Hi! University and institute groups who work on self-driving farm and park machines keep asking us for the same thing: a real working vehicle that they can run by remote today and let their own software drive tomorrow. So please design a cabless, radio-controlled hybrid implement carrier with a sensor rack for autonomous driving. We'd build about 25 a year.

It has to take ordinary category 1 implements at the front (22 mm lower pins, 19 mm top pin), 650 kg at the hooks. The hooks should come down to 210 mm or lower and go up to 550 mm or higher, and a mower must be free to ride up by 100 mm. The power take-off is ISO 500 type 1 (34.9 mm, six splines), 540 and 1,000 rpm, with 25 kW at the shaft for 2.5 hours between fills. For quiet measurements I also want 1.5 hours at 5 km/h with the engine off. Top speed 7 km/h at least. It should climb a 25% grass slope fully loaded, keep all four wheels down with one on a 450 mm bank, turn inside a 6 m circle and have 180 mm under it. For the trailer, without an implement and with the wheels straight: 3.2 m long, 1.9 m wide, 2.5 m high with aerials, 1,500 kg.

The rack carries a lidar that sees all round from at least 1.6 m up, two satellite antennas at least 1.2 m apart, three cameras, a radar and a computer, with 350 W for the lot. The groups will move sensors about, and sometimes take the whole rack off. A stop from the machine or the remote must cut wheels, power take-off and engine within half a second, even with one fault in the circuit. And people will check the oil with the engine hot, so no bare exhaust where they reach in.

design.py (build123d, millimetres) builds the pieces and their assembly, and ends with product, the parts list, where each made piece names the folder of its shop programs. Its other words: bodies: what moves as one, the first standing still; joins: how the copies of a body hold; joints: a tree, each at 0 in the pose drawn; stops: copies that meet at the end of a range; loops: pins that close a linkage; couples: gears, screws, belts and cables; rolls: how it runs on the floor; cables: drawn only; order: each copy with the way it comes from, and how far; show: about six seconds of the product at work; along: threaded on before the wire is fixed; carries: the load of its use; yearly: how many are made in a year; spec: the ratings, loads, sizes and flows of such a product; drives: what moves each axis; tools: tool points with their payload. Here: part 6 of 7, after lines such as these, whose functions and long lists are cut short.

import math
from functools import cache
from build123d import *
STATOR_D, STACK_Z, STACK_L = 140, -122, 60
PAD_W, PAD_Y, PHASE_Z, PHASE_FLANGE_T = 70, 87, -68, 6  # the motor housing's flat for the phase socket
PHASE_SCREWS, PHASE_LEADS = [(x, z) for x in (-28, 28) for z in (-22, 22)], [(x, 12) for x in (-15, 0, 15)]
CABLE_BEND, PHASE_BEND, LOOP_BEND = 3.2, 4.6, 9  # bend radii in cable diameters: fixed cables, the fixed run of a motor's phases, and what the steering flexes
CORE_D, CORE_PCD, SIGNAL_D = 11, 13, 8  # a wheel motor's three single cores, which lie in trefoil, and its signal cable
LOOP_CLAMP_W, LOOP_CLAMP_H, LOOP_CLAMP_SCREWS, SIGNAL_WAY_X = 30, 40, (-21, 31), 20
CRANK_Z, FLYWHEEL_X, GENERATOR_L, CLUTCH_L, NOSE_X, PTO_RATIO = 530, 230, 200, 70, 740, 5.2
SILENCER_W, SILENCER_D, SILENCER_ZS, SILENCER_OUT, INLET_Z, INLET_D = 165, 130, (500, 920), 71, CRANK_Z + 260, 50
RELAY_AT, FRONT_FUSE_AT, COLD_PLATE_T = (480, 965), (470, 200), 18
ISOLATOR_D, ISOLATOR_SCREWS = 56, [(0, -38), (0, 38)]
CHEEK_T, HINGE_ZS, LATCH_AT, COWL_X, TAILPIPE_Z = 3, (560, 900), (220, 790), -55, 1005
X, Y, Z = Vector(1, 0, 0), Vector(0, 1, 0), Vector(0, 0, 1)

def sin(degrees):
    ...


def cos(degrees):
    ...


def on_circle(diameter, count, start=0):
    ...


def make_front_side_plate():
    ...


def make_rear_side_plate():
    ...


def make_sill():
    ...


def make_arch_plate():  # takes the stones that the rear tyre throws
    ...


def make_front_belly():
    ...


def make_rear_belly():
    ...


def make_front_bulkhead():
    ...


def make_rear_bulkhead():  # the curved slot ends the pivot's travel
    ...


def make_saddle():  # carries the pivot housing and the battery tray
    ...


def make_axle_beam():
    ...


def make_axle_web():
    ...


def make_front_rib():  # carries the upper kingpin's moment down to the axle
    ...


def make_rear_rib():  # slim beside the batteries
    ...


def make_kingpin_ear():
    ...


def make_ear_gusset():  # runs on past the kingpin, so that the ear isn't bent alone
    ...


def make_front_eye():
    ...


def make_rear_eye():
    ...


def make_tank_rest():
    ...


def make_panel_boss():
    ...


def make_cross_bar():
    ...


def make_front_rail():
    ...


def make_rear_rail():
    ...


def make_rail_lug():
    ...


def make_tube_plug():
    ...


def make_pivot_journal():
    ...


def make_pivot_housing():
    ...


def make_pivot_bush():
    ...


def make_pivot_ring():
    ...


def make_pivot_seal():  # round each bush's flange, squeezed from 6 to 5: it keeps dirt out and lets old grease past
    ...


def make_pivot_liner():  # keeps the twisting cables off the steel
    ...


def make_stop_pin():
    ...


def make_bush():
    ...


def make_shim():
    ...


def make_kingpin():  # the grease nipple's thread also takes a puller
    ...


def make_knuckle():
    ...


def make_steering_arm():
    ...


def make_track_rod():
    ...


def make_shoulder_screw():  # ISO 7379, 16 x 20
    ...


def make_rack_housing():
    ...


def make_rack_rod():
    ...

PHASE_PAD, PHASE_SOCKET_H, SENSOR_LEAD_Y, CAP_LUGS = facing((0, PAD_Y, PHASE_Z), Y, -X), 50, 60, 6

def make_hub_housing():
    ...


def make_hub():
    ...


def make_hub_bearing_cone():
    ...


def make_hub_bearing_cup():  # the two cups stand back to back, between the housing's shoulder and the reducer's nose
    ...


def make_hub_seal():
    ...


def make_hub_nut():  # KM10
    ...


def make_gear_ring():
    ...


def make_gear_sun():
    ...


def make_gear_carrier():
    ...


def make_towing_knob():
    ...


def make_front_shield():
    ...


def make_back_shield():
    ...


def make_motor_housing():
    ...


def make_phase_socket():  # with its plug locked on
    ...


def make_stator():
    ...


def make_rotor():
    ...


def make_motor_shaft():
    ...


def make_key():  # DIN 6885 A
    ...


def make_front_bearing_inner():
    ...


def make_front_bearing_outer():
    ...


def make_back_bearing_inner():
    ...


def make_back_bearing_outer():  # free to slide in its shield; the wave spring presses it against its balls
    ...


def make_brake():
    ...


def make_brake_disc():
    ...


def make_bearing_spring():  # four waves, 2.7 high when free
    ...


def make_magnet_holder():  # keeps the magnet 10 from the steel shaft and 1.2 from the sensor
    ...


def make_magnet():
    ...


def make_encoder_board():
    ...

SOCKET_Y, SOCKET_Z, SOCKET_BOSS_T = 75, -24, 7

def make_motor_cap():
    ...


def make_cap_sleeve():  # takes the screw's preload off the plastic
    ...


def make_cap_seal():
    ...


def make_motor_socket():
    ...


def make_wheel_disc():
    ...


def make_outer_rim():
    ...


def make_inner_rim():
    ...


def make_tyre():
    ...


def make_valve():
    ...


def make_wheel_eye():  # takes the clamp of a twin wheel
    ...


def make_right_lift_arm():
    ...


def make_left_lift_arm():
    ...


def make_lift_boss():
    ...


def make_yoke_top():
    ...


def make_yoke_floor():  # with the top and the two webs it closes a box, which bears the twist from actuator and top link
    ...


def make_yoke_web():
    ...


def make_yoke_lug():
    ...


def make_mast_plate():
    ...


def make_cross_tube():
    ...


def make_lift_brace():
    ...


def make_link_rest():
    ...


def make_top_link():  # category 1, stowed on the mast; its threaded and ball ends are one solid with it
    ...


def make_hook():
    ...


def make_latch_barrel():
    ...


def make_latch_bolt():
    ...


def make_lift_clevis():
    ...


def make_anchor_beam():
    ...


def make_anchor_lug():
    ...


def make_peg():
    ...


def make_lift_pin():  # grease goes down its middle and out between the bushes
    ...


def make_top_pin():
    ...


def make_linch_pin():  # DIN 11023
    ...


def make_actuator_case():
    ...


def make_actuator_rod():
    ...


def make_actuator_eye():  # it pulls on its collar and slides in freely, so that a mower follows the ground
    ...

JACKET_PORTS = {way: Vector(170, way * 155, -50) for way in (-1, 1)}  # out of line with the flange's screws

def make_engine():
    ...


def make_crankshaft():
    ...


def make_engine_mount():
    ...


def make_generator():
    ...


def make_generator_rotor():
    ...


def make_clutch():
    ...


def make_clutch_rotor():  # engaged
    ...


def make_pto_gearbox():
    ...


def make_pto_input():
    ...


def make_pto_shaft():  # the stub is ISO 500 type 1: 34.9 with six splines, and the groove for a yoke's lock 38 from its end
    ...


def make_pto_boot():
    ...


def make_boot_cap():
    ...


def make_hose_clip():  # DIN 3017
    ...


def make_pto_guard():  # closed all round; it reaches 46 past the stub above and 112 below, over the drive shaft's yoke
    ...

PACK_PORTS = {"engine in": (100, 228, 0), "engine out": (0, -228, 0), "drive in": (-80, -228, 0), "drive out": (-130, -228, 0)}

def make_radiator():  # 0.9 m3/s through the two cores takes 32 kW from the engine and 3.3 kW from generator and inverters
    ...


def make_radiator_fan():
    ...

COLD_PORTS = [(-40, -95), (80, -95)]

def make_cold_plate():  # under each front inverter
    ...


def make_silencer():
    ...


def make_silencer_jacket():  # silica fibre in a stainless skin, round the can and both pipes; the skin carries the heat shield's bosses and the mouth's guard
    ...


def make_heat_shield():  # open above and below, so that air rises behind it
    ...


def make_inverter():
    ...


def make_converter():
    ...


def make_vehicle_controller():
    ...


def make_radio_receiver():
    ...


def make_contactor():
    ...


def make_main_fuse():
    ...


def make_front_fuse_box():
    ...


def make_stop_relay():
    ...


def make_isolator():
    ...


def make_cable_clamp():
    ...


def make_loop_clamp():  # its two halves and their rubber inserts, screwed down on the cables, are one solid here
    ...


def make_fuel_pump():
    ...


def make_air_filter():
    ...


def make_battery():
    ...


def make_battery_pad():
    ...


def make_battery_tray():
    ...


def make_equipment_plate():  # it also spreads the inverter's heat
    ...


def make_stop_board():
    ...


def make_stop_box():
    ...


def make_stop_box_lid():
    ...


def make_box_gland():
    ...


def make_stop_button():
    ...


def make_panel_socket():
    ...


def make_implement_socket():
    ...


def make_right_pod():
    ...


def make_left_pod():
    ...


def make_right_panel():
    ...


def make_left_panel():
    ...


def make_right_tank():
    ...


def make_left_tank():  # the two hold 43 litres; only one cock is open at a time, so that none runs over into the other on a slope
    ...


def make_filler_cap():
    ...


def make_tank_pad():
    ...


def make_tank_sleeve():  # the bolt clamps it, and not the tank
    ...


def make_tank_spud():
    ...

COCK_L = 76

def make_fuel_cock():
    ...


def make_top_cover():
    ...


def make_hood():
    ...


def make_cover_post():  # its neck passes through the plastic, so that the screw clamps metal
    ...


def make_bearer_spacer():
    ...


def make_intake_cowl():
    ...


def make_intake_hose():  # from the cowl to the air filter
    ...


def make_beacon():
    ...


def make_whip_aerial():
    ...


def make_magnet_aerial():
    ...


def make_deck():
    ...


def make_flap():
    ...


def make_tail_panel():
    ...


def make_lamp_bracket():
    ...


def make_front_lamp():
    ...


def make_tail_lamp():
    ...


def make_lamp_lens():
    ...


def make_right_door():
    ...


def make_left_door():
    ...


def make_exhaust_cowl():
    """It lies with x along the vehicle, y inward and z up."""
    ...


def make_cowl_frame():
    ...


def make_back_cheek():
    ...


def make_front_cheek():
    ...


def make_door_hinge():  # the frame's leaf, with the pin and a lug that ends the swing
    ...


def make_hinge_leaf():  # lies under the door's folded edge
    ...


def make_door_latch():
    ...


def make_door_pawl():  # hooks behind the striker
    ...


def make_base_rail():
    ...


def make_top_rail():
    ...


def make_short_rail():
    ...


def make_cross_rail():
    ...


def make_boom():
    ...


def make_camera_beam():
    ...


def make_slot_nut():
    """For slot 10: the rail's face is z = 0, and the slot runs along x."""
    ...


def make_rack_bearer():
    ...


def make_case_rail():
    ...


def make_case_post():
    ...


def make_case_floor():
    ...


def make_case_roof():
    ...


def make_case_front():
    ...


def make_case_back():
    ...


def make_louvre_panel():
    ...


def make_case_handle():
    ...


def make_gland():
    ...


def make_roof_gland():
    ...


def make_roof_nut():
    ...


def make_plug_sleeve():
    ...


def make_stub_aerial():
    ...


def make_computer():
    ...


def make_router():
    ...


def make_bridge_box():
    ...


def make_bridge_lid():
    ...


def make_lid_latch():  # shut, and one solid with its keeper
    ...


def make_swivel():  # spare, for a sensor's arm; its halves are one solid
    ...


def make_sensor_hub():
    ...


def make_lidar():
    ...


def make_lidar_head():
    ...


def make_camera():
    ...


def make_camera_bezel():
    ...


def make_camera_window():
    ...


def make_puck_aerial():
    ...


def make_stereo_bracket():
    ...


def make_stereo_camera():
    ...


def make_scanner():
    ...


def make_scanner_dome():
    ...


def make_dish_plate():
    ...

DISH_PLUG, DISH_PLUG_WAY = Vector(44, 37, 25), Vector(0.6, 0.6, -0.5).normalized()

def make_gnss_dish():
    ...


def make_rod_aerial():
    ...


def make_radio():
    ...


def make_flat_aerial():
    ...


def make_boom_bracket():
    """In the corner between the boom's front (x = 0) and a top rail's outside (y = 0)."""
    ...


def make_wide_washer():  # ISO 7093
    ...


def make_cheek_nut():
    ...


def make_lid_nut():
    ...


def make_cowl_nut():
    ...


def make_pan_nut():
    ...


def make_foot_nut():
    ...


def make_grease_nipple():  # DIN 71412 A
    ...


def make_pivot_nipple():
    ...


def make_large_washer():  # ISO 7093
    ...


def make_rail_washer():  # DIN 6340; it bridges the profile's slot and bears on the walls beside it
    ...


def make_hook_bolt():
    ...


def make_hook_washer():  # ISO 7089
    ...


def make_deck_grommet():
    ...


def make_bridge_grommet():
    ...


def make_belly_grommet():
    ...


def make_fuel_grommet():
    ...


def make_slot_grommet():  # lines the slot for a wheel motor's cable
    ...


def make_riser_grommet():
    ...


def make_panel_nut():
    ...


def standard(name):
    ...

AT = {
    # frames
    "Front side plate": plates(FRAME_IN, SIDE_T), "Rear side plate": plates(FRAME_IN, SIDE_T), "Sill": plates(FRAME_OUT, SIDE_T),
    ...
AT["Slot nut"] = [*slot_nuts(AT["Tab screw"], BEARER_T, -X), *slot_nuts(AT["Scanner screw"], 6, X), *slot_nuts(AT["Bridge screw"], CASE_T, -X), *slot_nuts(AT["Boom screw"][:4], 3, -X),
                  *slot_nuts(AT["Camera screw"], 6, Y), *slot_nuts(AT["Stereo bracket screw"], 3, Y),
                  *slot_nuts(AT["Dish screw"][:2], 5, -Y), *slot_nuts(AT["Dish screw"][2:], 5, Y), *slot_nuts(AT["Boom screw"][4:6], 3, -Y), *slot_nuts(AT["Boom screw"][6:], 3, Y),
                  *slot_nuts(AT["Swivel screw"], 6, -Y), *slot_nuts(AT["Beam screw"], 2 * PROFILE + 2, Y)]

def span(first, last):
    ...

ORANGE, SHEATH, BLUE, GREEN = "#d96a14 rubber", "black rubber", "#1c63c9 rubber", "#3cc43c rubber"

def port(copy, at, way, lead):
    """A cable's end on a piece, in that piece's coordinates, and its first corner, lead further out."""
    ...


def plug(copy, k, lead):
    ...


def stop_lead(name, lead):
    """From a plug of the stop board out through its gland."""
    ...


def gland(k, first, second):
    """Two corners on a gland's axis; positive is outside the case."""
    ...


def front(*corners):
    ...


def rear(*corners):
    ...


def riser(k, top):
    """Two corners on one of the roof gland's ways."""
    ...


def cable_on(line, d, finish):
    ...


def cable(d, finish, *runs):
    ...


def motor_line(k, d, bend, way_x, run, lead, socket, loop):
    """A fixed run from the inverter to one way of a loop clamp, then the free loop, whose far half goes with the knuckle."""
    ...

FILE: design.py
def phase_cores(k, start, corners, lead):
    """Three single cores in trefoil, laid from the motor back without twist."""
    line = motor_line(k, CORE_D, PHASE_BEND, 0, start + corners, lead, (f"Phase socket-{k}", Z * PHASE_SOCKET_H), PHASE_LOOPS[k > 2])
    sections, top, before = [], Z, Z.cross(line[-1][2]).cross(Z).normalized()
    for body, at, way in reversed(line):
        top, before = top - (before + way) * (top.dot(way) / (1 + before.dot(way))), way
        sections.insert(0, (body, Plane(at, x_dir=top, z_dir=way)))
    return [cable_on([(body, section.from_local_coords(spot), section.z_dir) for body, section in sections], CORE_D, SHEATH) for spot in on_circle(CORE_PCD, 3)]

def signal_cable(k, start, corners, lead):
    return cable_on(motor_line(k, SIGNAL_D, CABLE_BEND, SIGNAL_WAY_X, start + corners, lead, (f"Motor socket-{k}", Z * 2), SIGNAL_LOOPS[k > 2]), SIGNAL_D, SHEATH)


# The loops at the front and rear axle: the lead from the clamp, the corner (x, outward, z), the lead from the motor's socket.
PHASE_LOOPS = [(180, (345, 385, 390), 30), (135, (-430, 380, 525), 60)]
SIGNAL_LOOPS = [(255, (550, 345, 355), 15), (210, (-545, 355, 445), 50)]

# Supply rails
#   48 V traction, 176 Ah: four batteries in series > 450 A fuse > contactor > the branch fuses in the main fuse's box; the isolator lies in the minus lead; 150 mm2.
#     Branches: 250 A to the rear inverter and 315 A through the pivot to the front fuse box, each 95 mm2. The controllers hold the battery to 400 A and the link to 300 A.
#     The front fuse box has 315 A for the link, 355 A for each front inverter (95 mm2) and 63 A for the front controller, so each lead is fused against battery and generator.
#     Each of the generator's two windings (335 A) reaches one channel of a front inverter through three cores of 95 mm2.
#     The charging socket (30 A), the 12 V converter and the rear controller have 40 A fuses ahead of the contactor.
#   48 V auxiliary: the vehicle controllers' fused outputs feed the steering racks (10 A each), the lift actuator (20 A), the cooling pack's fan and pump (15 A),
#     four lamps (0.5 A each), the implement socket and the sensor rack (10 A).
#   12 V, 50 A: converter > vehicle controllers > engine, radio receiver, stop board, and the stop relay with ignition, fuel pump (4 A), fuel cocks (1 A each) and clutch (5 A).
#   24 V, 25 A: the rack's converter > computer, whose ports feed router, radios, sensor hub, lidar, scanner and cameras.
# Drivers and inputs
#   Each wheel motor (4.8 kW, 100 A, 250 A for seconds) has one 350 A inverter channel and three single cores of 25 mm2 on a connector of 150 A, 300 A for a minute.
#     A second cable takes the brake's release, the winding sensor, and the encoder board's U, V, W (the rotor's place at rest) and A, B, I to the same channel.
#   Racks and actuator have their servo drivers, brakes and encoders built in, and hang on CAN, as inverters, engine, receiver and computer do.
# Stop circuit, two channels
#   Each channel has its own contact in the stop button and in the receiver, its own fuse, and its own watchdog transistor; the controller reads both back.
#   Channel A holds the contactor. A and B each hold one coil of the stop relay and one safe-torque-off input of every inverter, by wires of their own.
#   Either channel alone takes the torque off the wheels, lets the brakes fall in, opens the PTO clutch, cuts the ignition and shuts both fuel cocks.
CABLES = [
    # traction circuit
    *(cable(22, ORANGE, port(f"Battery-{k}", (-260, 46, 250), Y, 10), port(f"Battery-{k + 1}", (-260, -46, 250), -Y, 10)) for k in span(1, 3)),
    cable(22, ORANGE, port("Battery-1", (-271, -35, 245), -X, 115), rear((-1050, -155, 910)), plug("Main fuse-1", 6, 90)),
    cable(22, ORANGE, plug("Main fuse-1", 0, 80), plug("Contactor-1", 1, 120)),
    cable(22, ORANGE, plug("Contactor-1", 0, 155), plug("Main fuse-1", 11, 120)),
    cable(22, SHEATH, port("Battery-4", (-256, 38, 252), Z, 150), port("Isolator-1", (0, ISOLATOR_D / 2, -40), Y, 90)),
    cable(22, SHEATH, port("Isolator-1", (ISOLATOR_D / 2, 0, -48), X, 45), rear((-1005, -25, 910)), plug("Main fuse-1", 7, 105)),
    cable(18, ORANGE, plug("Main fuse-1", 3, 70), plug("Inverter-3", 0, 100)),
    cable(18, SHEATH, plug("Main fuse-1", 4, 65), plug("Inverter-3", 1, 100)),
    cable(18, ORANGE, plug("Main fuse-1", 9, 25), rear((-775, -60, 965), (-485, -65, 965), (-440, -150, 475), (-690, -125, 405), (-750, -10, 392)), front((-295, -10, 392), (-225, 230, 330), (-130, 235, 325), (205, 235, 325), (320, 205, 410)), plug("Front fuse box-1", 0, 90)),
    cable(18, SHEATH, plug("Main fuse-1", 8, 55), rear((-710, 5, 920), (-475, 105, 850), (-445, 185, 470), (-705, 115, 400), (-725, 10, 392)), front((-310, 10, 392), (-205, 190, 430), (-60, 257, 325), (205, 257, 325), (345, 235, 430)), plug("Front fuse box-1", 4, 40)),
    cable(18, ORANGE, plug("Front fuse box-1", 1, 10), front((450, 120, 605), (445, 50, 665)), plug("Inverter-1", 2, 15)),
    cable(18, SHEATH, plug("Front fuse box-1", 3, 15), front((535, 65, 635), (520, -10, 665)), plug("Inverter-1", 8, 15)),
    cable(18, ORANGE, plug("Front fuse box-1", 7, 20), front((525, 135, 520), (525, 115, 570)), plug("Inverter-2", 4, 50)),
    cable(18, SHEATH, plug("Front fuse box-1", 2, 10), front((485, 140, 580), (480, 120, 690)), plug("Inverter-2", 8, 70)),
    # generator
    cable(18, ORANGE, plug("Inverter-1", 5, 20), port("Generator-1", (108, -60, 158), -Y, 20)),
    cable(18, ORANGE, plug("Inverter-1", 6, 20), port("Generator-1", (148, -60, 158), -Y, 20)),
    cable(18, ORANGE, plug("Inverter-1", 0, 10), port("Generator-1", (108, -20, 185), Z, 70)),
    cable(18, ORANGE, plug("Inverter-2", 0, 20), port("Generator-1", (108, 60, 158), Y, 20)),
    cable(18, ORANGE, plug("Inverter-2", 1, 20), port("Generator-1", (148, 60, 158), Y, 20)),
    cable(18, ORANGE, plug("Inverter-2", 5, 10), port("Generator-1", (108, 20, 185), Z, 70)),
    # wheel motors: phases, then brake, encoder and winding sensor, all in class 6 chain cable for 7.5 diameters in motion. Only the loop between the clamp
    # on the side plate and the socket's gland flexes. Each loop lies in a loose braided sleeve against chafing, which is left off here
    *phase_cores(1, plug("Inverter-1", 3, 95), front((595, -160, 745), (680, -240, 735)), 85),
    *phase_cores(2, plug("Inverter-2", 7, 110), front((615, 195, 750), (670, 235, 740)), 90),
    *phase_cores(3, plug("Inverter-3", 7, 55), rear((-625, -140, 940), (-580, -265, 900), (-580, -310, 880)), 40),
    *phase_cores(4, plug("Inverter-3", 8, 45), rear((-610, 5, 945), (-580, 195, 895), (-565, 305, 890)), 45),
    signal_cable(1, plug("Inverter-1", 9, 60), front((605, -195, 660), (685, -265, 675)), 45),
    signal_cable(2, plug("Inverter-2", 3, 50), front((580, 200, 670), (690, 270, 680)), 30),
    signal_cable(3, plug("Inverter-3", 3, 15), rear((-630, -220, 925), (-560, -325, 905), (-655, -295, 870)), 25),
    signal_cable(4, plug("Inverter-3", 6, 25), rear((-635, 105, 945), (-600, 235, 930), (-585, 295, 900), (-640, 315, 845)), 30),
    *(cable(9.5, ORANGE, port(f"Phase socket-{k}", (x, z, 0), -Z, 5), port(f"Stator-{k}", (-x, math.sqrt(66 ** 2 - x ** 2), PHASE_Z + z - STACK_Z), Y, 5)) for k in span(1, 4) for x, z in PHASE_LEADS),
    *(lead for k in span(1, 4) for lead in (
        cable(3, SHEATH, port(f"Motor socket-{k}", (0, -11, SENSOR_LEAD_Y - SOCKET_Y), -Y, 10), port(f"Stator-{k}", (0, SENSOR_LEAD_Y, -16), -Z, 10)),
        cable(3, SHEATH, port(f"Motor socket-{k}", (11, 0, -18), X, 15), port(f"Brake-{k}", (51 * cos(50), 51 * sin(50), SOCKET_Z), Vector(cos(50), sin(50)), 12)),
        cable(3, SHEATH, port(f"Motor socket-{k}", (0, 11, -18), Y, 13), port(f"Encoder board-{k}", (0, 19, -2.4), Y, 20)))),
    # stop circuit
    cable(6, SHEATH, stop_lead("controller", 30), rear((-945, 65, 875)), plug("Vehicle controller-1", 0, 20)),
    cable(6, SHEATH, port("Stop button-1", (0, 0, -40), -Z, 10), stop_lead("button", 10)),
    cable(6, SHEATH, stop_lead("radio", 10), rear((-695, 25, 875)), plug("Radio receiver-1", 0, 30)),
    cable(6, SHEATH, stop_lead("contactor", 20), rear((-970, -130, 890)), plug("Contactor-1", 2, 25)),
    cable(6, SHEATH, stop_lead("inverter", 15), rear((-730, -45, 905), (-725, -110, 925)), plug("Inverter-3", 2, 30)),
    cable(6, SHEATH, stop_lead("relay", 85), rear((-475, 5, 800), (-445, 105, 540), (-490, 175, 430), (-650, 150, 430), (-680, 8, 410)), front((-330, 8, 410), (-230, 170, 410), (-40, 198, 325), (200, 198, 325), (255, 180, 495), (300, 125, 655), (325, -5, 785)), plug("Stop relay-1", 3, 10)),
    cable(8, SHEATH, plug("Vehicle controller-2", 5, 25), plug("Stop relay-1", 0, 35)),
    cable(6, SHEATH, plug("Stop relay-1", 7, 15), front((505, -160, 860)), plug("Inverter-1", 4, 25)),
    cable(6, SHEATH, plug("Stop relay-1", 9, 10), front((460, -100, 830), (500, 30, 800)), plug("Inverter-2", 9, 10)),
    cable(6, SHEATH, plug("Stop relay-1", 5, 15), front((355, -165, 935), (245, -90, 915)), port("Engine-1", (-75, -40, 370), X, 10)),
    cable(6, SHEATH, plug("Stop relay-1", 8, 15), plug("Fuel pump-1", 1, 30)),
    cable(5, SHEATH, plug("Stop relay-1", 2, 15), front((390, -185, 905), (310, -205, 785)), port("Fuel cock-1", (0, -19, 30), -Y, 10)),
    cable(5, SHEATH, plug("Stop relay-1", 1, 10), front((410, -125, 895), (320, 60, 775)), port("Fuel cock-2", (0, 19, 30), Y, 10)),
    cable(6, SHEATH, plug("Stop relay-1", 6, 10), front((460, -135, 855), (465, -50, 740)), port("Clutch-1", (35, 0, 122), Z, 10)),
    # rear carriage
    cable(10, SHEATH, plug("Main fuse-1", 10, 30), rear((-805, 5, 890)), plug("Vehicle controller-1", 5, 35)),
    cable(10, SHEATH, plug("Main fuse-1", 5, 20), rear((-735, 0, 970)), plug("Converter-1", 0, 45)),
    cable(10, SHEATH, plug("Converter-1", 2, 50), plug("Vehicle controller-1", 13, 25)),
    cable(10, SHEATH, port("Panel socket-1", (0, 0, -34), -Z, 10), rear((-935, -150, 895)), plug("Main fuse-1", 1, 15)),
    cable(14, SHEATH, plug("Vehicle controller-1", 6, 80), rear((-500, -5, 895), (-420, -145, 555), (-490, -195, 435), (-695, -125, 430), (-705, -7, 410)), front((-265, -7, 410), (-230, 245, 375), (-45, 215, 325), (230, 215, 325), (230, 205, 415), (230, 180, 645), (220, -40, 775)), plug("Vehicle controller-2", 7, 35)),
    cable(6, SHEATH, plug("Inverter-3", 5, 15), rear((-775, -30, 930)), plug("Vehicle controller-1", 4, 25)),
    cable(6, SHEATH, plug("Radio receiver-1", 2, 25), plug("Vehicle controller-1", 11, 20)),
    cable(12, SHEATH, plug("Vehicle controller-1", 12, 55), rear((-485, 250, 920), (-440, 200, 455), (-440, 200, 285)), port("Rack housing-2", (-82, -100, 0), -Y, 10)),
    cable(5, SHEATH, plug("Vehicle controller-1", 1, 10), rear((-900, 50, 935)), port("Beacon-1", (0, 0, -14), -Z, 10)),
    cable(4, SHEATH, plug("Radio receiver-1", 1, 15), rear((-540, -85, 900), (-565, -290, 920)), port("Whip aerial-1", (0, 0, -12), -Z, 10)),
    cable(4, SHEATH, plug("Radio receiver-1", 3, 15), rear((-540, 200, 930), (-570, 300, 922)), port("Whip aerial-2", (0, 0, -12), -Z, 10)),
    cable(6, SHEATH, plug("Vehicle controller-1", 7, 20), rear((-1135, -155, 940), (-1185, -240, 960), (-1245, -300, 945)), port("Tail lamp-1", (80, 0, -55), -X, 10)),
    cable(6, SHEATH, plug("Vehicle controller-1", 8, 20), rear((-1110, 240, 930), (-1195, 275, 965), (-1255, 300, 955)), port("Tail lamp-2", (80, 0, -55), -X, 10)),
    # front carriage
    cable(12, SHEATH, plug("Front fuse box-1", 6, 10), front((455, 125, 625), (415, -25, 740)), plug("Vehicle controller-2", 13, 15)),
    cable(6, SHEATH, plug("Vehicle controller-2", 10, 10), front((340, -160, 795)), plug("Inverter-1", 1, 35)),
    cable(6, SHEATH, plug("Vehicle controller-2", 11, 10), front((365, 50, 785)), plug("Inverter-2", 6, 10)),
    cable(10, SHEATH, plug("Vehicle controller-2", 6, 25), front((435, -160, 815), (495, -155, 640), (400, -130, 325), (400, -130, 295)), port("Rack housing-1", (-82, -100, 0), -Y, 40)),
    cable(10, SHEATH, plug("Vehicle controller-2", 2, 10), front((280, -30, 960)), port("Actuator case-1", (85, 0, 48), -Z, 25)),
    cable(12, SHEATH, plug("Vehicle controller-2", 1, 10), front((205, -65, 930)), port("Engine-1", (-75, 0, 400), X, 30)),
    cable(8, SHEATH, plug("Vehicle controller-2", 8, 40), front((165, 105, 765), (85, 215, 730)), port("Radiator-1", (-40, 0, 3), -Z, 10)),
    cable(10, SHEATH, plug("Vehicle controller-2", 12, 15), front((430, -110, 815), (610, 100, 780), (735, 245, 755)), port("Implement socket-1", (-40, 70, 25), -X, 10)),
    cable(5, SHEATH, plug("Vehicle controller-2", 4, 25), front((430, -175, 965), (715, -232, 1020), (770, -232, 1020), (810, -230, 1070)), port("Front lamp-1", (20, 0, 40), -X, 10)),
    cable(5, SHEATH, plug("Vehicle controller-2", 3, 10), front((420, -120, 975), (605, 90, 1000), (715, 232, 1020), (770, 232, 1020), (805, 230, 1065)), port("Front lamp-2", (20, 0, 40), -X, 10)),
    # fuel, air and exhaust (a corrugated, flexible pipe inside the silencer jacket's sleeve)
    cable(12, SHEATH, port("Fuel cock-1", (0, 0, COCK_L), Z, 40), front((370, -160, 770), (410, -175, 820)), plug("Fuel pump-1", 2, 30)),
    cable(12, SHEATH, port("Fuel cock-2", (0, 0, COCK_L), Z, 25), front((330, 80, 710), (405, -80, 820)), plug("Fuel pump-1", 0, 15)),
    cable(12, SHEATH, plug("Fuel pump-1", 3, 20), front((430, -135, 865), (285, -10, 860)), port("Engine-1", (-75, 80, 330), X, 15)),
    cable(50, SHEATH, port("Air filter-1", (-140, 0, 88), -X, 40), port("Engine-1", (-70, 190, 310), X, 40)),
    cable(48, "stainless steel", port("Engine-1", (COWL_X - FLYWHEEL_X, -215, 260), -Y, 25), port("Silencer-1", (COWL_X, INLET_Z, 0), -Z, 25)),
    # coolant: the engine's circuit, then the cooler one through inverters and generator
    cable(28, SHEATH, port("Radiator-1", PACK_PORTS["engine in"], -Z, 40), port("Engine-1", (-330, 88, 408), Y, 40)),
    cable(28, SHEATH, port("Radiator-1", PACK_PORTS["engine out"], -Z, 40), port("Engine-1", (-230, 135, -48), Y, 40)),
    cable(16, SHEATH, port("Radiator-1", PACK_PORTS["drive out"], -Z, 45), front((220, 230, 490), (355, 235, 520)), port("Cold plate-2", (*COLD_PORTS[0], COLD_PLATE_T / 2), -Y, 20)),
    cable(16, SHEATH, port("Cold plate-2", (*COLD_PORTS[1], COLD_PLATE_T / 2), -Y, 35), front((570, 60, 450), (560, -20, 445), (495, -200, 535)), port("Cold plate-1", (*COLD_PORTS[0], COLD_PLATE_T / 2), -Y, 35)),
    cable(16, SHEATH, port("Cold plate-1", (*COLD_PORTS[1], COLD_PLATE_T / 2), -Y, 30), front((365, -245, 500)), port("Generator-1", JACKET_PORTS[-1], -Y, 45)),
    cable(16, SHEATH, port("Generator-1", JACKET_PORTS[1], Y, 55), front((230, 215, 505), (165, 225, 495)), port("Radiator-1", PACK_PORTS["drive in"], -Z, 40)),
    # sensor rack
    cable(8, SHEATH, plug("Vehicle controller-2", 0, 30), front((160, -150, 960), (120, -60, 1000), (-240, 0, 1010), (-240, 0, 1170), (-330, 0, 1230)), gland(7, 65, -60), plug("Converter-2", 2, 60)),
    cable(8, SHEATH, plug("Converter-2", 3, 100), plug("Computer-1", 1, 50)),
    cable(6, SHEATH, plug("Computer-1", 5, 30), plug("Router-1", 6, 90)),
    cable(8, GREEN, plug("Computer-1", 4, 50), front((150, -150, 1380)), gland(1, -50, 50), front((350, -200, 1290)), port("Scanner-1", (-14, -134, 36), -Y, 50)),
    cable(6, BLUE, plug("Router-1", 0, 130), gland(3, -50, 50), front((-250, -400, 1420), (-50, -440, 1440), (-20, -460, 1380), (50, -450, 1300)), port("Radio-1", (0, 0, -176), -Z, 40)),
    cable(6, BLUE, plug("Router-1", 7, 80), gland(4, -50, 50), front((-250, 400, 1420), (-50, 440, 1440), (-20, 460, 1380), (50, 450, 1300)), port("Radio-2", (0, 0, -176), -Z, 40)),
    cable(6, SHEATH, plug("Computer-1", 0, 30), gland(5, -40, 50), front((-250, -420, 1380), (-110, -500, 1500), (30, -570, 1520)), port("GNSS dish-1", DISH_PLUG + DISH_PLUG_WAY * 20, DISH_PLUG_WAY, 30)),
    cable(6, SHEATH, plug("Computer-1", 6, 30), gland(6, -40, 50), front((-250, 420, 1380), (-110, 500, 1500), (30, 570, 1520)), port("GNSS dish-2", DISH_PLUG + DISH_PLUG_WAY * 20, DISH_PLUG_WAY, 30)),
    cable(6, SHEATH, plug("Computer-1", 2, 90), gland(2, -50, 105), front((330, -300, 1540), (150, -300, 1620), (90, -230, 1690)), port("Camera-1", (-112, 0, 40), -X, 22)),
    cable(6, SHEATH, plug("Computer-1", 11, 60), riser(0, 1613), front((71, 150, 1613), (71, 215, 1613), (110, 210, 1690)), port("Camera-2", (-112, 0, 40), -X, 22)),
    cable(6, SHEATH, plug("Computer-1", 3, 60), riser(2, 1613), front((75, -150, 1613), (70, -215, 1623), (300, -230, 1600), (390, -100, 1500)), port("Stereo camera-1", (30, -40, -50), -Z, 50)),
    cable(6, SHEATH, plug("Computer-1", 10, 80), riser(1, 1605), front((66, -150, 1613), (66, -225, 1613), (-150, -200, 1640)), port("Sensor hub-1", (-123.5, -40, 70), -X, 50)),
    cable(6, SHEATH, port("Sensor hub-1", (-123.5, 40, 70), -X, 35), front((-150, 20, 1830)), port("Lidar-1", (-50, 0, 56), -X, 40)),
    cable(3, SHEATH, plug("Router-1", 11, 50), port("Stub aerial-1", (0, 0, -8), -Z, 25)),
    cable(3, SHEATH, plug("Router-1", 10, 50), port("Stub aerial-2", (0, 0, -8), -Z, 25)),
    cable(3, SHEATH, plug("Router-1", 9, 50), port("Stub aerial-3", (0, 0, -8), -Z, 25)),
    cable(3, SHEATH, plug("Router-1", 8, 50), port("Stub aerial-4", (0, 0, -8), -Z, 25)),
    cable(4, SHEATH, plug("Router-1", 1, 125), gland(8, -40, 50), front((-290, -290, 1195), (-50, -350, 1130), (60, -350, 1140)), port("Magnet aerial-1", (0, -25, 3), -Y, 40)),
]

if __name__ == "__main__":
    assembly = Compound(children=[
        *[place * make_front_side_plate() for place in AT["Front side plate"]],  # Front side plate
        *[place * make_rear_side_plate() for place in AT["Rear side plate"]],  # Rear side plate
        *[place * make_sill() for place in AT["Sill"]],  # Sill
        *[place * make_arch_plate() for place in AT["Arch plate"]],  # Arch plate
        *[place * standard("Arch screw") for place in AT["Arch screw"]],  # Arch screw
        AT["Front belly"][0] * make_front_belly(),  # Front belly-1
        AT["Rear belly"][0] * make_rear_belly(),  # Rear belly-1
        AT["Front bulkhead"][0] * make_front_bulkhead(),  # Front bulkhead-1
        AT["Rear bulkhead"][0] * make_rear_bulkhead(),  # Rear bulkhead-1
        *[place * make_saddle() for place in AT["Saddle"]],  # Saddle
        *[place * make_axle_beam() for place in AT["Axle beam"]],  # Axle beam
        *[place * make_axle_web() for place in AT["Axle web"]],  # Axle web
        *[place * make_front_rib() for place in AT["Front rib"]],  # Front rib
        *[place * make_rear_rib() for place in AT["Rear rib"]],  # Rear rib
        *[place * make_kingpin_ear() for place in AT["Kingpin ear"]],  # Kingpin ear
        *[place * make_ear_gusset() for place in AT["Ear gusset"]],  # Ear gusset
        *[place * make_front_eye() for place in AT["Front eye"]],  # Front eye
        *[place * make_rear_eye() for place in AT["Rear eye"]],  # Rear eye
        *[place * make_tank_rest() for place in AT["Tank rest"]],  # Tank rest
        *[place * make_panel_boss() for place in AT["Panel boss"]],  # Panel boss
        *[place * make_cross_bar() for place in AT["Cross bar"]],  # Cross bar
        *[place * standard("Bar bolt") for place in AT["Bar bolt"]],  # Bar bolt
        *[place * make_front_rail() for place in AT["Front rail"]],  # Front rail
        *[place * make_rear_rail() for place in AT["Rear rail"]],  # Rear rail
        *[place * make_rail_lug() for place in AT["Rail lug"]],  # Rail lug
        *[place * make_tube_plug() for place in AT["Tube plug"]],  # Tube plug
        *[place * standard("Lug bolt") for place in AT["Lug bolt"]],  # Lug bolt
        AT["Pivot journal"][0] * make_pivot_journal(),  # Pivot journal-1
        *[place * standard("Journal bolt") for place in AT["Journal bolt"]],  # Journal bolt
        AT["Pivot housing"][0] * make_pivot_housing(),  # Pivot housing-1
        *[place * make_pivot_bush() for place in AT["Pivot bush"]],  # Pivot bush
        AT["Pivot ring"][0] * make_pivot_ring(),  # Pivot ring-1
        *[place * standard("Ring screw") for place in AT["Ring screw"]],  # Ring screw
        AT["Stop pin"][0] * make_stop_pin(),  # Stop pin-1
        *[place * make_pivot_seal() for place in AT["Pivot seal"]],  # Pivot seal
        AT["Pivot liner"][0] * make_pivot_liner(),  # Pivot liner-1
        *[place * make_pivot_nipple() for place in AT["Pivot nipple"]],  # Pivot nipple
        *[place * make_knuckle() for place in AT["Knuckle"]],  # Knuckle
        *[place * make_kingpin() for place in AT["Kingpin"]],  # Kingpin
        *[place * make_grease_nipple() for place in AT["Grease nipple"]],  # Grease nipple
        *[place * make_bush() for place in AT["Bush"]],  # Bush
        *[place * make_shim() for place in AT["Shim"]],  # Shim
        *[place * standard("Kingpin screw") for place in AT["Kingpin screw"]],  # Kingpin screw
        *[place * make_steering_arm() for place in AT["Steering arm"]],  # Steering arm
        *[place * make_track_rod() for place in AT["Track rod"]],  # Track rod
        *[place * make_shoulder_screw() for place in AT["Shoulder screw"]],  # Shoulder screw
        *[place * make_rack_housing() for place in AT["Rack housing"]],  # Rack housing
        *[place * make_rack_rod() for place in AT["Rack rod"]],  # Rack rod
        *[place * standard("Rack bolt") for place in AT["Rack bolt"]],  # Rack bolt
        *[place * make_hub_housing() for place in AT["Hub housing"]],  # Hub housing
        *[place * make_hub() for place in AT["Hub"]],  # Hub
        *[place * make_hub_bearing_cone() for place in AT["Hub bearing cone"]],  # Hub bearing cone
        *[place * make_hub_bearing_cup() for place in AT["Hub bearing cup"]],  # Hub bearing cup
        *[place * make_hub_seal() for place in AT["Hub seal"]],  # Hub seal
        *[place * make_hub_nut() for place in AT["Hub nut"]],  # Hub nut
        *[place * make_gear_ring() for place in AT["Gear ring"]],  # Gear ring
        *[place * make_gear_sun() for place in AT["Gear sun"]],  # Gear sun
        *[place * make_gear_carrier() for place in AT["Gear carrier"]],  # Gear carrier
        *[place * make_towing_knob() for place in AT["Towing knob"]],  # Towing knob
        *[place * standard("Gear screw") for place in AT["Gear screw"]],  # Gear screw
        *[place * make_front_shield() for place in AT["Front shield"]],  # Front shield
        *[place * make_back_shield() for place in AT["Back shield"]],  # Back shield
        *[place * make_motor_housing() for place in AT["Motor housing"]],  # Motor housing
        *[place * make_stator() for place in AT["Stator"]],  # Stator
        *[place * make_rotor() for place in AT["Rotor"]],  # Rotor
        *[place * make_motor_shaft() for place in AT["Motor shaft"]],  # Motor shaft
        *[place * make_key() for place in AT["Key"]],  # Key
        *[place * make_front_bearing_inner() for place in AT["Front bearing inner"]],  # Front bearing inner
        *[place * make_front_bearing_outer() for place in AT["Front bearing outer"]],  # Front bearing outer
        *[place * make_back_bearing_inner() for place in AT["Back bearing inner"]],  # Back bearing inner
        *[place * make_back_bearing_outer() for place in AT["Back bearing outer"]],  # Back bearing outer
        *[place * standard("Tie screw") for place in AT["Tie screw"]],  # Tie screw
        *[place * make_brake() for place in AT["Brake"]],  # Brake
        *[place * make_brake_disc() for place in AT["Brake disc"]],  # Brake disc
        *[place * standard("Brake screw") for place in AT["Brake screw"]],  # Brake screw
        *[place * make_magnet() for place in AT["Magnet"]],  # Magnet
        *[place * make_magnet_holder() for place in AT["Magnet holder"]],  # Magnet holder
        *[place * make_bearing_spring() for place in AT["Bearing spring"]],  # Bearing spring
        *[place * make_phase_socket() for place in AT["Phase socket"]],  # Phase socket
        *[place * standard("Phase screw") for place in AT["Phase screw"]],  # Phase screw
        *[place * make_encoder_board() for place in AT["Encoder board"]],  # Encoder board
        *[place * standard("Encoder screw") for place in AT["Encoder screw"]],  # Encoder screw
        *[place * make_cap_seal() for place in AT["Cap seal"]],  # Cap seal
        *[place * make_motor_socket() for place in AT["Motor socket"]],  # Motor socket
        *[place * make_motor_cap() for place in AT["Motor cap"]],  # Motor cap
        *[place * make_cap_sleeve() for place in AT["Cap sleeve"]],  # Cap sleeve
        *[place * standard("Cap screw") for place in AT["Cap screw"]],  # Cap screw
        *[place * make_outer_rim() for place in AT["Outer rim"]],  # Outer rim
        *[place * make_inner_rim() for place in AT["Inner rim"]],  # Inner rim
        *[place * make_tyre() for place in AT["Tyre"]],  # Tyre
        *[place * make_valve() for place in AT["Valve"]],  # Valve
        *[place * make_wheel_disc() for place in AT["Wheel disc"]],  # Wheel disc
        *[place * standard("Wheel bolt") for place in AT["Wheel bolt"]],  # Wheel bolt
        *[place * make_wheel_eye() for place in AT["Wheel eye"]],  # Wheel eye
        *[place * standard("Eye nut") for place in AT["Eye nut"]],  # Eye nut
        AT["Right lift arm"][0] * make_right_lift_arm(),  # Right lift arm-1
        AT["Left lift arm"][0] * make_left_lift_arm(),  # Left lift arm-1
        *[place * make_lift_boss() for place in AT["Lift boss"]],  # Lift boss
        AT["Yoke top"][0] * make_yoke_top(),  # Yoke top-1
        *[place * make_yoke_web() for place in AT["Yoke web"]],  # Yoke web
        AT["Yoke floor"][0] * make_yoke_floor(),  # Yoke floor-1
        *[place * make_yoke_lug() for place in AT["Yoke lug"]],  # Yoke lug
        *[place * make_mast_plate() for place in AT["Mast plate"]],  # Mast plate
        AT["Cross tube"][0] * make_cross_tube(),  # Cross tube-1
        *[place * make_lift_brace() for place in AT["Lift brace"]],  # Lift brace
        AT["Link rest"][0] * make_link_rest(),  # Link rest-1
        AT["Top link"][0] * make_top_link(),  # Top link-1
        *[place * make_hook() for place in AT["Hook"]],  # Hook
        *[place * make_hook_bolt() for place in AT["Hook bolt"]],  # Hook bolt
        *[place * make_hook_washer() for place in AT["Hook washer"]],  # Hook washer
        *[place * standard("Hook nut") for place in AT["Hook nut"]],  # Hook nut
        *[place * make_latch_barrel() for place in AT["Latch barrel"]],  # Latch barrel
        *[place * make_latch_bolt() for place in AT["Latch bolt"]],  # Latch bolt
        *[place * make_lift_clevis() for place in AT["Lift clevis"]],  # Lift clevis
        AT["Anchor beam"][0] * make_anchor_beam(),  # Anchor beam-1
        *[place * make_anchor_lug() for place in AT["Anchor lug"]],  # Anchor lug
        *[place * make_lift_pin() for place in AT["Lift pin"]],  # Lift pin
        *[place * make_top_pin() for place in AT["Top pin"]],  # Top pin
        *[place * make_linch_pin() for place in AT["Linch pin"]],  # Linch pin
        *[place * make_peg() for place in AT["Peg"]],  # Peg
        AT["Actuator case"][0] * make_actuator_case(),  # Actuator case-1
        AT["Actuator rod"][0] * make_actuator_rod(),  # Actuator rod-1
        AT["Actuator eye"][0] * make_actuator_eye(),  # Actuator eye-1
        AT["Engine"][0] * make_engine(),  # Engine-1
        AT["Crankshaft"][0] * make_crankshaft(),  # Crankshaft-1
        *[place * make_engine_mount() for place in AT["Engine mount"]],  # Engine mount
        *[place * standard("Mount bolt") for place in AT["Mount bolt"]],  # Mount bolt
        AT["Generator"][0] * make_generator(),  # Generator-1
        AT["Generator rotor"][0] * make_generator_rotor(),  # Generator rotor-1
        *[place * standard("Generator screw") for place in AT["Generator screw"]],  # Generator screw
        AT["Clutch"][0] * make_clutch(),  # Clutch-1
        AT["Clutch rotor"][0] * make_clutch_rotor(),  # Clutch rotor-1
        AT["PTO gearbox"][0] * make_pto_gearbox(),  # PTO gearbox-1
        AT["PTO input"][0] * make_pto_input(),  # PTO input-1
        AT["PTO shaft"][0] * make_pto_shaft(),  # PTO shaft-1
        *[place * standard("Gearbox screw") for place in AT["Gearbox screw"]],  # Gearbox screw
        AT["Hose clip"][0] * make_hose_clip(),  # Hose clip-1
        AT["Guard screw"][0] * standard("Guard screw"),  # Guard screw-1
        AT["Guard nut"][0] * standard("Guard nut"),  # Guard nut-1
        AT["PTO guard"][0] * make_pto_guard(),  # PTO guard-1
        AT["PTO boot"][0] * make_pto_boot(),  # PTO boot-1
        AT["Boot cap"][0] * make_boot_cap(),  # Boot cap-1
        AT["Radiator"][0] * make_radiator(),  # Radiator-1
        AT["Radiator fan"][0] * make_radiator_fan(),  # Radiator fan-1
        AT["Silencer"][0] * make_silencer(),  # Silencer-1
        AT["Silencer jacket"][0] * make_silencer_jacket(),  # Silencer jacket-1
        AT["Heat shield"][0] * make_heat_shield(),  # Heat shield-1
        *[place * standard("Shield screw") for place in AT["Shield screw"]],  # Shield screw
        *[place * standard("Bay bolt") for place in AT["Bay bolt"]],  # Bay bolt
        AT["Intake hose"][0] * make_intake_hose(),  # Intake hose-1
        *[place * make_belly_grommet() for place in AT["Belly grommet"]],  # Belly grommet
        *[place * make_fuel_grommet() for place in AT["Fuel grommet"]],  # Fuel grommet
        *[place * make_slot_grommet() for place in AT["Slot grommet"]],  # Slot grommet
        *[place * make_loop_clamp() for place in AT["Loop clamp"]],  # Loop clamp
        *[place * standard("Loop clamp screw") for place in AT["Loop clamp screw"]],  # Loop clamp screw
        *[place * standard("Frame nut") for place in AT["Frame nut"]],  # Frame nut

        *[place * make_inverter() for place in AT["Inverter"]],  # Inverter
        *[place * make_cold_plate() for place in AT["Cold plate"]],  # Cold plate
        *[place * standard("Inverter screw") for place in AT["Inverter screw"]],  # Inverter screw
        AT["Stop relay"][0] * make_stop_relay(),  # Stop relay-1
        AT["Front fuse box"][0] * make_front_fuse_box(),  # Front fuse box-1
        *[place * make_cable_clamp() for place in AT["Cable clamp"]],  # Cable clamp
        *[place * standard("Belly screw") for place in AT["Belly screw"]],  # Belly screw
        AT["Fuel pump"][0] * make_fuel_pump(),  # Fuel pump-1
        AT["Air filter"][0] * make_air_filter(),  # Air filter-1
        AT["Implement socket"][0] * make_implement_socket(),  # Implement socket-1
        *[place * standard("Side unit screw") for place in AT["Side unit screw"]],  # Side unit screw
        AT["Battery tray"][0] * make_battery_tray(),  # Battery tray-1
        *[place * make_battery() for place in AT["Battery"]],  # Battery
        *[place * make_battery_pad() for place in AT["Battery pad"]],  # Battery pad
        AT["Equipment plate"][0] * make_equipment_plate(),  # Equipment plate-1
        *[place * standard("Plate screw") for place in AT["Plate screw"]],  # Plate screw
        AT["Contactor"][0] * make_contactor(),  # Contactor-1
        AT["Main fuse"][0] * make_main_fuse(),  # Main fuse-1
        AT["Radio receiver"][0] * make_radio_receiver(),  # Radio receiver-1
        *[place * make_vehicle_controller() for place in AT["Vehicle controller"]],  # Vehicle controller
        *[place * make_converter() for place in AT["Converter"]],  # Converter
        *[place * standard("Plate unit screw") for place in AT["Plate unit screw"]],  # Plate unit screw
        AT["Stop box"][0] * make_stop_box(),  # Stop box-1
        AT["Stop board"][0] * make_stop_board(),  # Stop board-1
        *[place * standard("Board screw") for place in AT["Board screw"]],  # Board screw
        AT["Stop box lid"][0] * make_stop_box_lid(),  # Stop box lid-1
        *[place * standard("Box screw") for place in AT["Box screw"]],  # Box screw
        *[place * make_box_gland() for place in AT["Box gland"]],  # Box gland
        AT["Isolator"][0] * make_isolator(),  # Isolator-1
        *[place * standard("Isolator screw") for place in AT["Isolator screw"]],  # Isolator screw
        AT["Stop button"][0] * make_stop_button(),  # Stop button-1
        AT["Panel socket"][0] * make_panel_socket(),  # Panel socket-1
        *[place * make_panel_nut() for place in AT["Panel nut"]],  # Panel nut
        AT["Right pod"][0] * make_right_pod(),  # Right pod-1
        AT["Left pod"][0] * make_left_pod(),  # Left pod-1
        AT["Right panel"][0] * make_right_panel(),  # Right panel-1
        AT["Left panel"][0] * make_left_panel(),  # Left panel-1
        *[place * standard("Panel screw") for place in AT["Panel screw"]],  # Panel screw
        AT["Right tank"][0] * make_right_tank(),  # Right tank-1
        AT["Left tank"][0] * make_left_tank(),  # Left tank-1
        *[place * make_filler_cap() for place in AT["Filler cap"]],  # Filler cap
        *[place * make_tank_pad() for place in AT["Tank pad"]],  # Tank pad
        *[place * make_tank_sleeve() for place in AT["Tank sleeve"]],  # Tank sleeve
        *[place * make_tank_spud() for place in AT["Tank spud"]],  # Tank spud
        *[place * make_fuel_cock() for place in AT["Fuel cock"]],  # Fuel cock
        *[place * make_wide_washer() for place in AT["Wide washer"]],  # Wide washer
        *[place * standard("Tank bolt") for place in AT["Tank bolt"]],  # Tank bolt
        AT["Top cover"][0] * make_top_cover(),  # Top cover-1
        AT["Intake cowl"][0] * make_intake_cowl(),  # Intake cowl-1
        AT["Hood"][0] * make_hood(),  # Hood-1
        AT["Beacon"][0] * make_beacon(),  # Beacon-1
        AT["Beacon nut"][0] * standard("Beacon nut"),  # Beacon nut-1
        *[place * make_cover_post() for place in AT["Cover post"]],  # Cover post
        *[place * make_bearer_spacer() for place in AT["Bearer spacer"]],  # Bearer spacer
        *[place * standard("Cover bolt") for place in AT["Cover bolt"]],  # Cover bolt
        *[place * make_large_washer() for place in AT["Large washer"]],  # Large washer
        *[place * standard("Hood screw") for place in AT["Hood screw"]],  # Hood screw
        *[place * make_whip_aerial() for place in AT["Whip aerial"]],  # Whip aerial
        *[place * standard("Whip nut") for place in AT["Whip nut"]],  # Whip nut
        AT["Magnet aerial"][0] * make_magnet_aerial(),  # Magnet aerial-1
        AT["Deck"][0] * make_deck(),  # Deck-1
        *[place * standard("Deck bolt") for place in AT["Deck bolt"]],  # Deck bolt
        AT["Flap"][0] * make_flap(),  # Flap-1
        *[place * standard("Flap screw") for place in AT["Flap screw"]],  # Flap screw
        AT["Tail panel"][0] * make_tail_panel(),  # Tail panel-1
        *[place * standard("Tail screw") for place in AT["Tail screw"]],  # Tail screw
        *[place * make_deck_grommet() for place in AT["Deck grommet"]],  # Deck grommet
        *[place * make_bridge_grommet() for place in AT["Bridge grommet"]],  # Bridge grommet
        AT["Riser grommet"][0] * make_riser_grommet(),  # Riser grommet-1
        AT["Roof gland"][0] * make_roof_gland(),  # Roof gland-1
        AT["Roof nut"][0] * make_roof_nut(),  # Roof nut-1
        *[place * make_lamp_bracket() for place in AT["Lamp bracket"]],  # Lamp bracket
        *[place * standard("Bracket bolt") for place in AT["Bracket bolt"]],  # Bracket bolt
        *[place * standard("Bracket nut") for place in AT["Bracket nut"]],  # Bracket nut
        *[place * make_front_lamp() for place in AT["Front lamp"]],  # Front lamp
        *[place * make_tail_lamp() for place in AT["Tail lamp"]],  # Tail lamp
        *[place * make_lamp_lens() for place in AT["Lamp lens"]],  # Lamp lens
        *[place * standard("Lamp bolt") for place in AT["Lamp bolt"]],  # Lamp bolt
        AT["Right door"][0] * make_right_door(),  # Right door-1
        AT["Left door"][0] * make_left_door(),  # Left door-1
        AT["Exhaust cowl"][0] * make_exhaust_cowl(),  # Exhaust cowl-1
        AT["Cowl frame"][0] * make_cowl_frame(),  # Cowl frame-1
        *[place * standard("Cowl screw") for place in AT["Cowl screw"]],  # Cowl screw
        *[place * make_cowl_nut() for place in AT["Cowl nut"]],  # Cowl nut
        *[place * make_back_cheek() for place in AT["Back cheek"]],  # Back cheek
        *[place * make_front_cheek() for place in AT["Front cheek"]],  # Front cheek
        *[place * make_door_hinge() for place in AT["Door hinge"]],  # Door hinge
        *[place * make_hinge_leaf() for place in AT["Hinge leaf"]],  # Hinge leaf
        *[place * make_door_latch() for place in AT["Door latch"]],  # Door latch
        *[place * make_door_pawl() for place in AT["Door pawl"]],  # Door pawl
        *[place * standard("Hinge screw") for place in AT["Hinge screw"]],  # Hinge screw
        *[place * make_cheek_nut() for place in AT["Cheek nut"]],  # Cheek nut
        *[place * standard("Striker") for place in AT["Striker"]],  # Striker
        *[place * make_rack_bearer() for place in AT["Rack bearer"]],  # Rack bearer
        *[place * standard("Tab screw") for place in AT["Tab screw"]],  # Tab screw
        *[place * make_base_rail() for place in AT["Base rail"]],  # Base rail
        *[place * make_top_rail() for place in AT["Top rail"]],  # Top rail
        *[place * make_short_rail() for place in AT["Short rail"]],  # Short rail
        *[place * make_cross_rail() for place in AT["Cross rail"]],  # Cross rail
        AT["Boom"][0] * make_boom(),  # Boom-1
        *[place * make_camera_beam() for place in AT["Camera beam"]],  # Camera beam
        *[place * make_rail_washer() for place in AT["Rail washer"]],  # Rail washer
        *[place * standard("Base joint screw") for place in AT["Base joint screw"]],  # Base joint screw
        *[place * standard("Top joint screw") for place in AT["Top joint screw"]],  # Top joint screw
        *[place * make_case_rail() for place in AT["Case rail"]],  # Case rail
        *[place * make_case_post() for place in AT["Case post"]],  # Case post
        AT["Case floor"][0] * make_case_floor(),  # Case floor-1
        AT["Case roof"][0] * make_case_roof(),  # Case roof-1
        AT["Case front"][0] * make_case_front(),  # Case front-1
        AT["Case back"][0] * make_case_back(),  # Case back-1
        *[place * standard("Case screw") for place in AT["Case screw"]],  # Case screw
        *[place * standard("Case nut") for place in AT["Case nut"]],  # Case nut
        *[place * make_louvre_panel() for place in AT["Louvre panel"]],  # Louvre panel
        *[place * standard("Louvre screw") for place in AT["Louvre screw"]],  # Louvre screw
        AT["Computer"][0] * make_computer(),  # Computer-1
        AT["Router"][0] * make_router(),  # Router-1
        *[place * standard("Case unit screw") for place in AT["Case unit screw"]],  # Case unit screw
        AT["Case handle"][0] * make_case_handle(),  # Case handle-1
        *[place * standard("Pan screw") for place in AT["Pan screw"]],  # Pan screw
        *[place * make_pan_nut() for place in AT["Pan nut"]],  # Pan nut
        AT["Plug sleeve"][0] * make_plug_sleeve(),  # Plug sleeve-1
        *[place * make_gland() for place in AT["Gland"]],  # Gland
        *[place * standard("Gland nut") for place in AT["Gland nut"]],  # Gland nut
        *[place * make_stub_aerial() for place in AT["Stub aerial"]],  # Stub aerial
        *[place * standard("Stub nut") for place in AT["Stub nut"]],  # Stub nut
        AT["Bridge box"][0] * make_bridge_box(),  # Bridge box-1
        *[place * standard("Bridge screw") for place in AT["Bridge screw"]],  # Bridge screw
        *[place * make_lid_nut() for place in AT["Lid nut"]],  # Lid nut
        AT["Bridge lid"][0] * make_bridge_lid(),  # Bridge lid-1
        *[place * standard("Lid screw") for place in AT["Lid screw"]],  # Lid screw
        AT["Sensor hub"][0] * make_sensor_hub(),  # Sensor hub-1
        *[place * standard("Hub screw") for place in AT["Hub screw"]],  # Hub screw
        *[place * make_foot_nut() for place in AT["Foot nut"]],  # Foot nut
        *[place * make_lid_latch() for place in AT["Lid latch"]],  # Lid latch
        *[place * standard("Latch screw") for place in AT["Latch screw"]],  # Latch screw
        *[place * make_swivel() for place in AT["Swivel"]],  # Swivel
        *[place * standard("Swivel screw") for place in AT["Swivel screw"]],  # Swivel screw
        AT["Lidar"][0] * make_lidar(),  # Lidar-1
        AT["Lidar head"][0] * make_lidar_head(),  # Lidar head-1
        *[place * standard("Lidar screw") for place in AT["Lidar screw"]],  # Lidar screw
        *[place * make_camera() for place in AT["Camera"]],  # Camera
        *[place * make_camera_bezel() for place in AT["Camera bezel"]],  # Camera bezel
        *[place * make_camera_window() for place in AT["Camera window"]],  # Camera window
        AT["Puck aerial"][0] * make_puck_aerial(),  # Puck aerial-1
        *[place * standard("Camera screw") for place in AT["Camera screw"]],  # Camera screw
        *[place * standard("Beam screw") for place in AT["Beam screw"]],  # Beam screw
        AT["Stereo bracket"][0] * make_stereo_bracket(),  # Stereo bracket-1
        *[place * standard("Stereo bracket screw") for place in AT["Stereo bracket screw"]],  # Stereo bracket screw
        AT["Stereo camera"][0] * make_stereo_camera(),  # Stereo camera-1
        *[place * standard("Stereo screw") for place in AT["Stereo screw"]],  # Stereo screw
        AT["Scanner"][0] * make_scanner(),  # Scanner-1
        AT["Scanner dome"][0] * make_scanner_dome(),  # Scanner dome-1
        *[place * standard("Scanner screw") for place in AT["Scanner screw"]],  # Scanner screw
        *[place * make_dish_plate() for place in AT["Dish plate"]],  # Dish plate
        *[place * standard("Dish screw") for place in AT["Dish screw"]],  # Dish screw
        *[place * make_gnss_dish() for place in AT["GNSS dish"]],  # GNSS dish
        *[place * standard("Dish nut") for place in AT["Dish nut"]],  # Dish nut
        *[place * make_rod_aerial() for place in AT["Rod aerial"]],  # Rod aerial
        *[place * make_radio() for place in AT["Radio"]],  # Radio
        *[place * standard("Aerial screw") for place in AT["Aerial screw"]],  # Aerial screw
        AT["Flat aerial"][0] * make_flat_aerial(),  # Flat aerial-1
        *[place * make_boom_bracket() for place in AT["Boom bracket"]],  # Boom bracket
        *[place * standard("Boom screw") for place in AT["Boom screw"]],  # Boom screw
        *[place * make_slot_nut() for place in AT["Slot nut"]],  # Slot nut
    ])
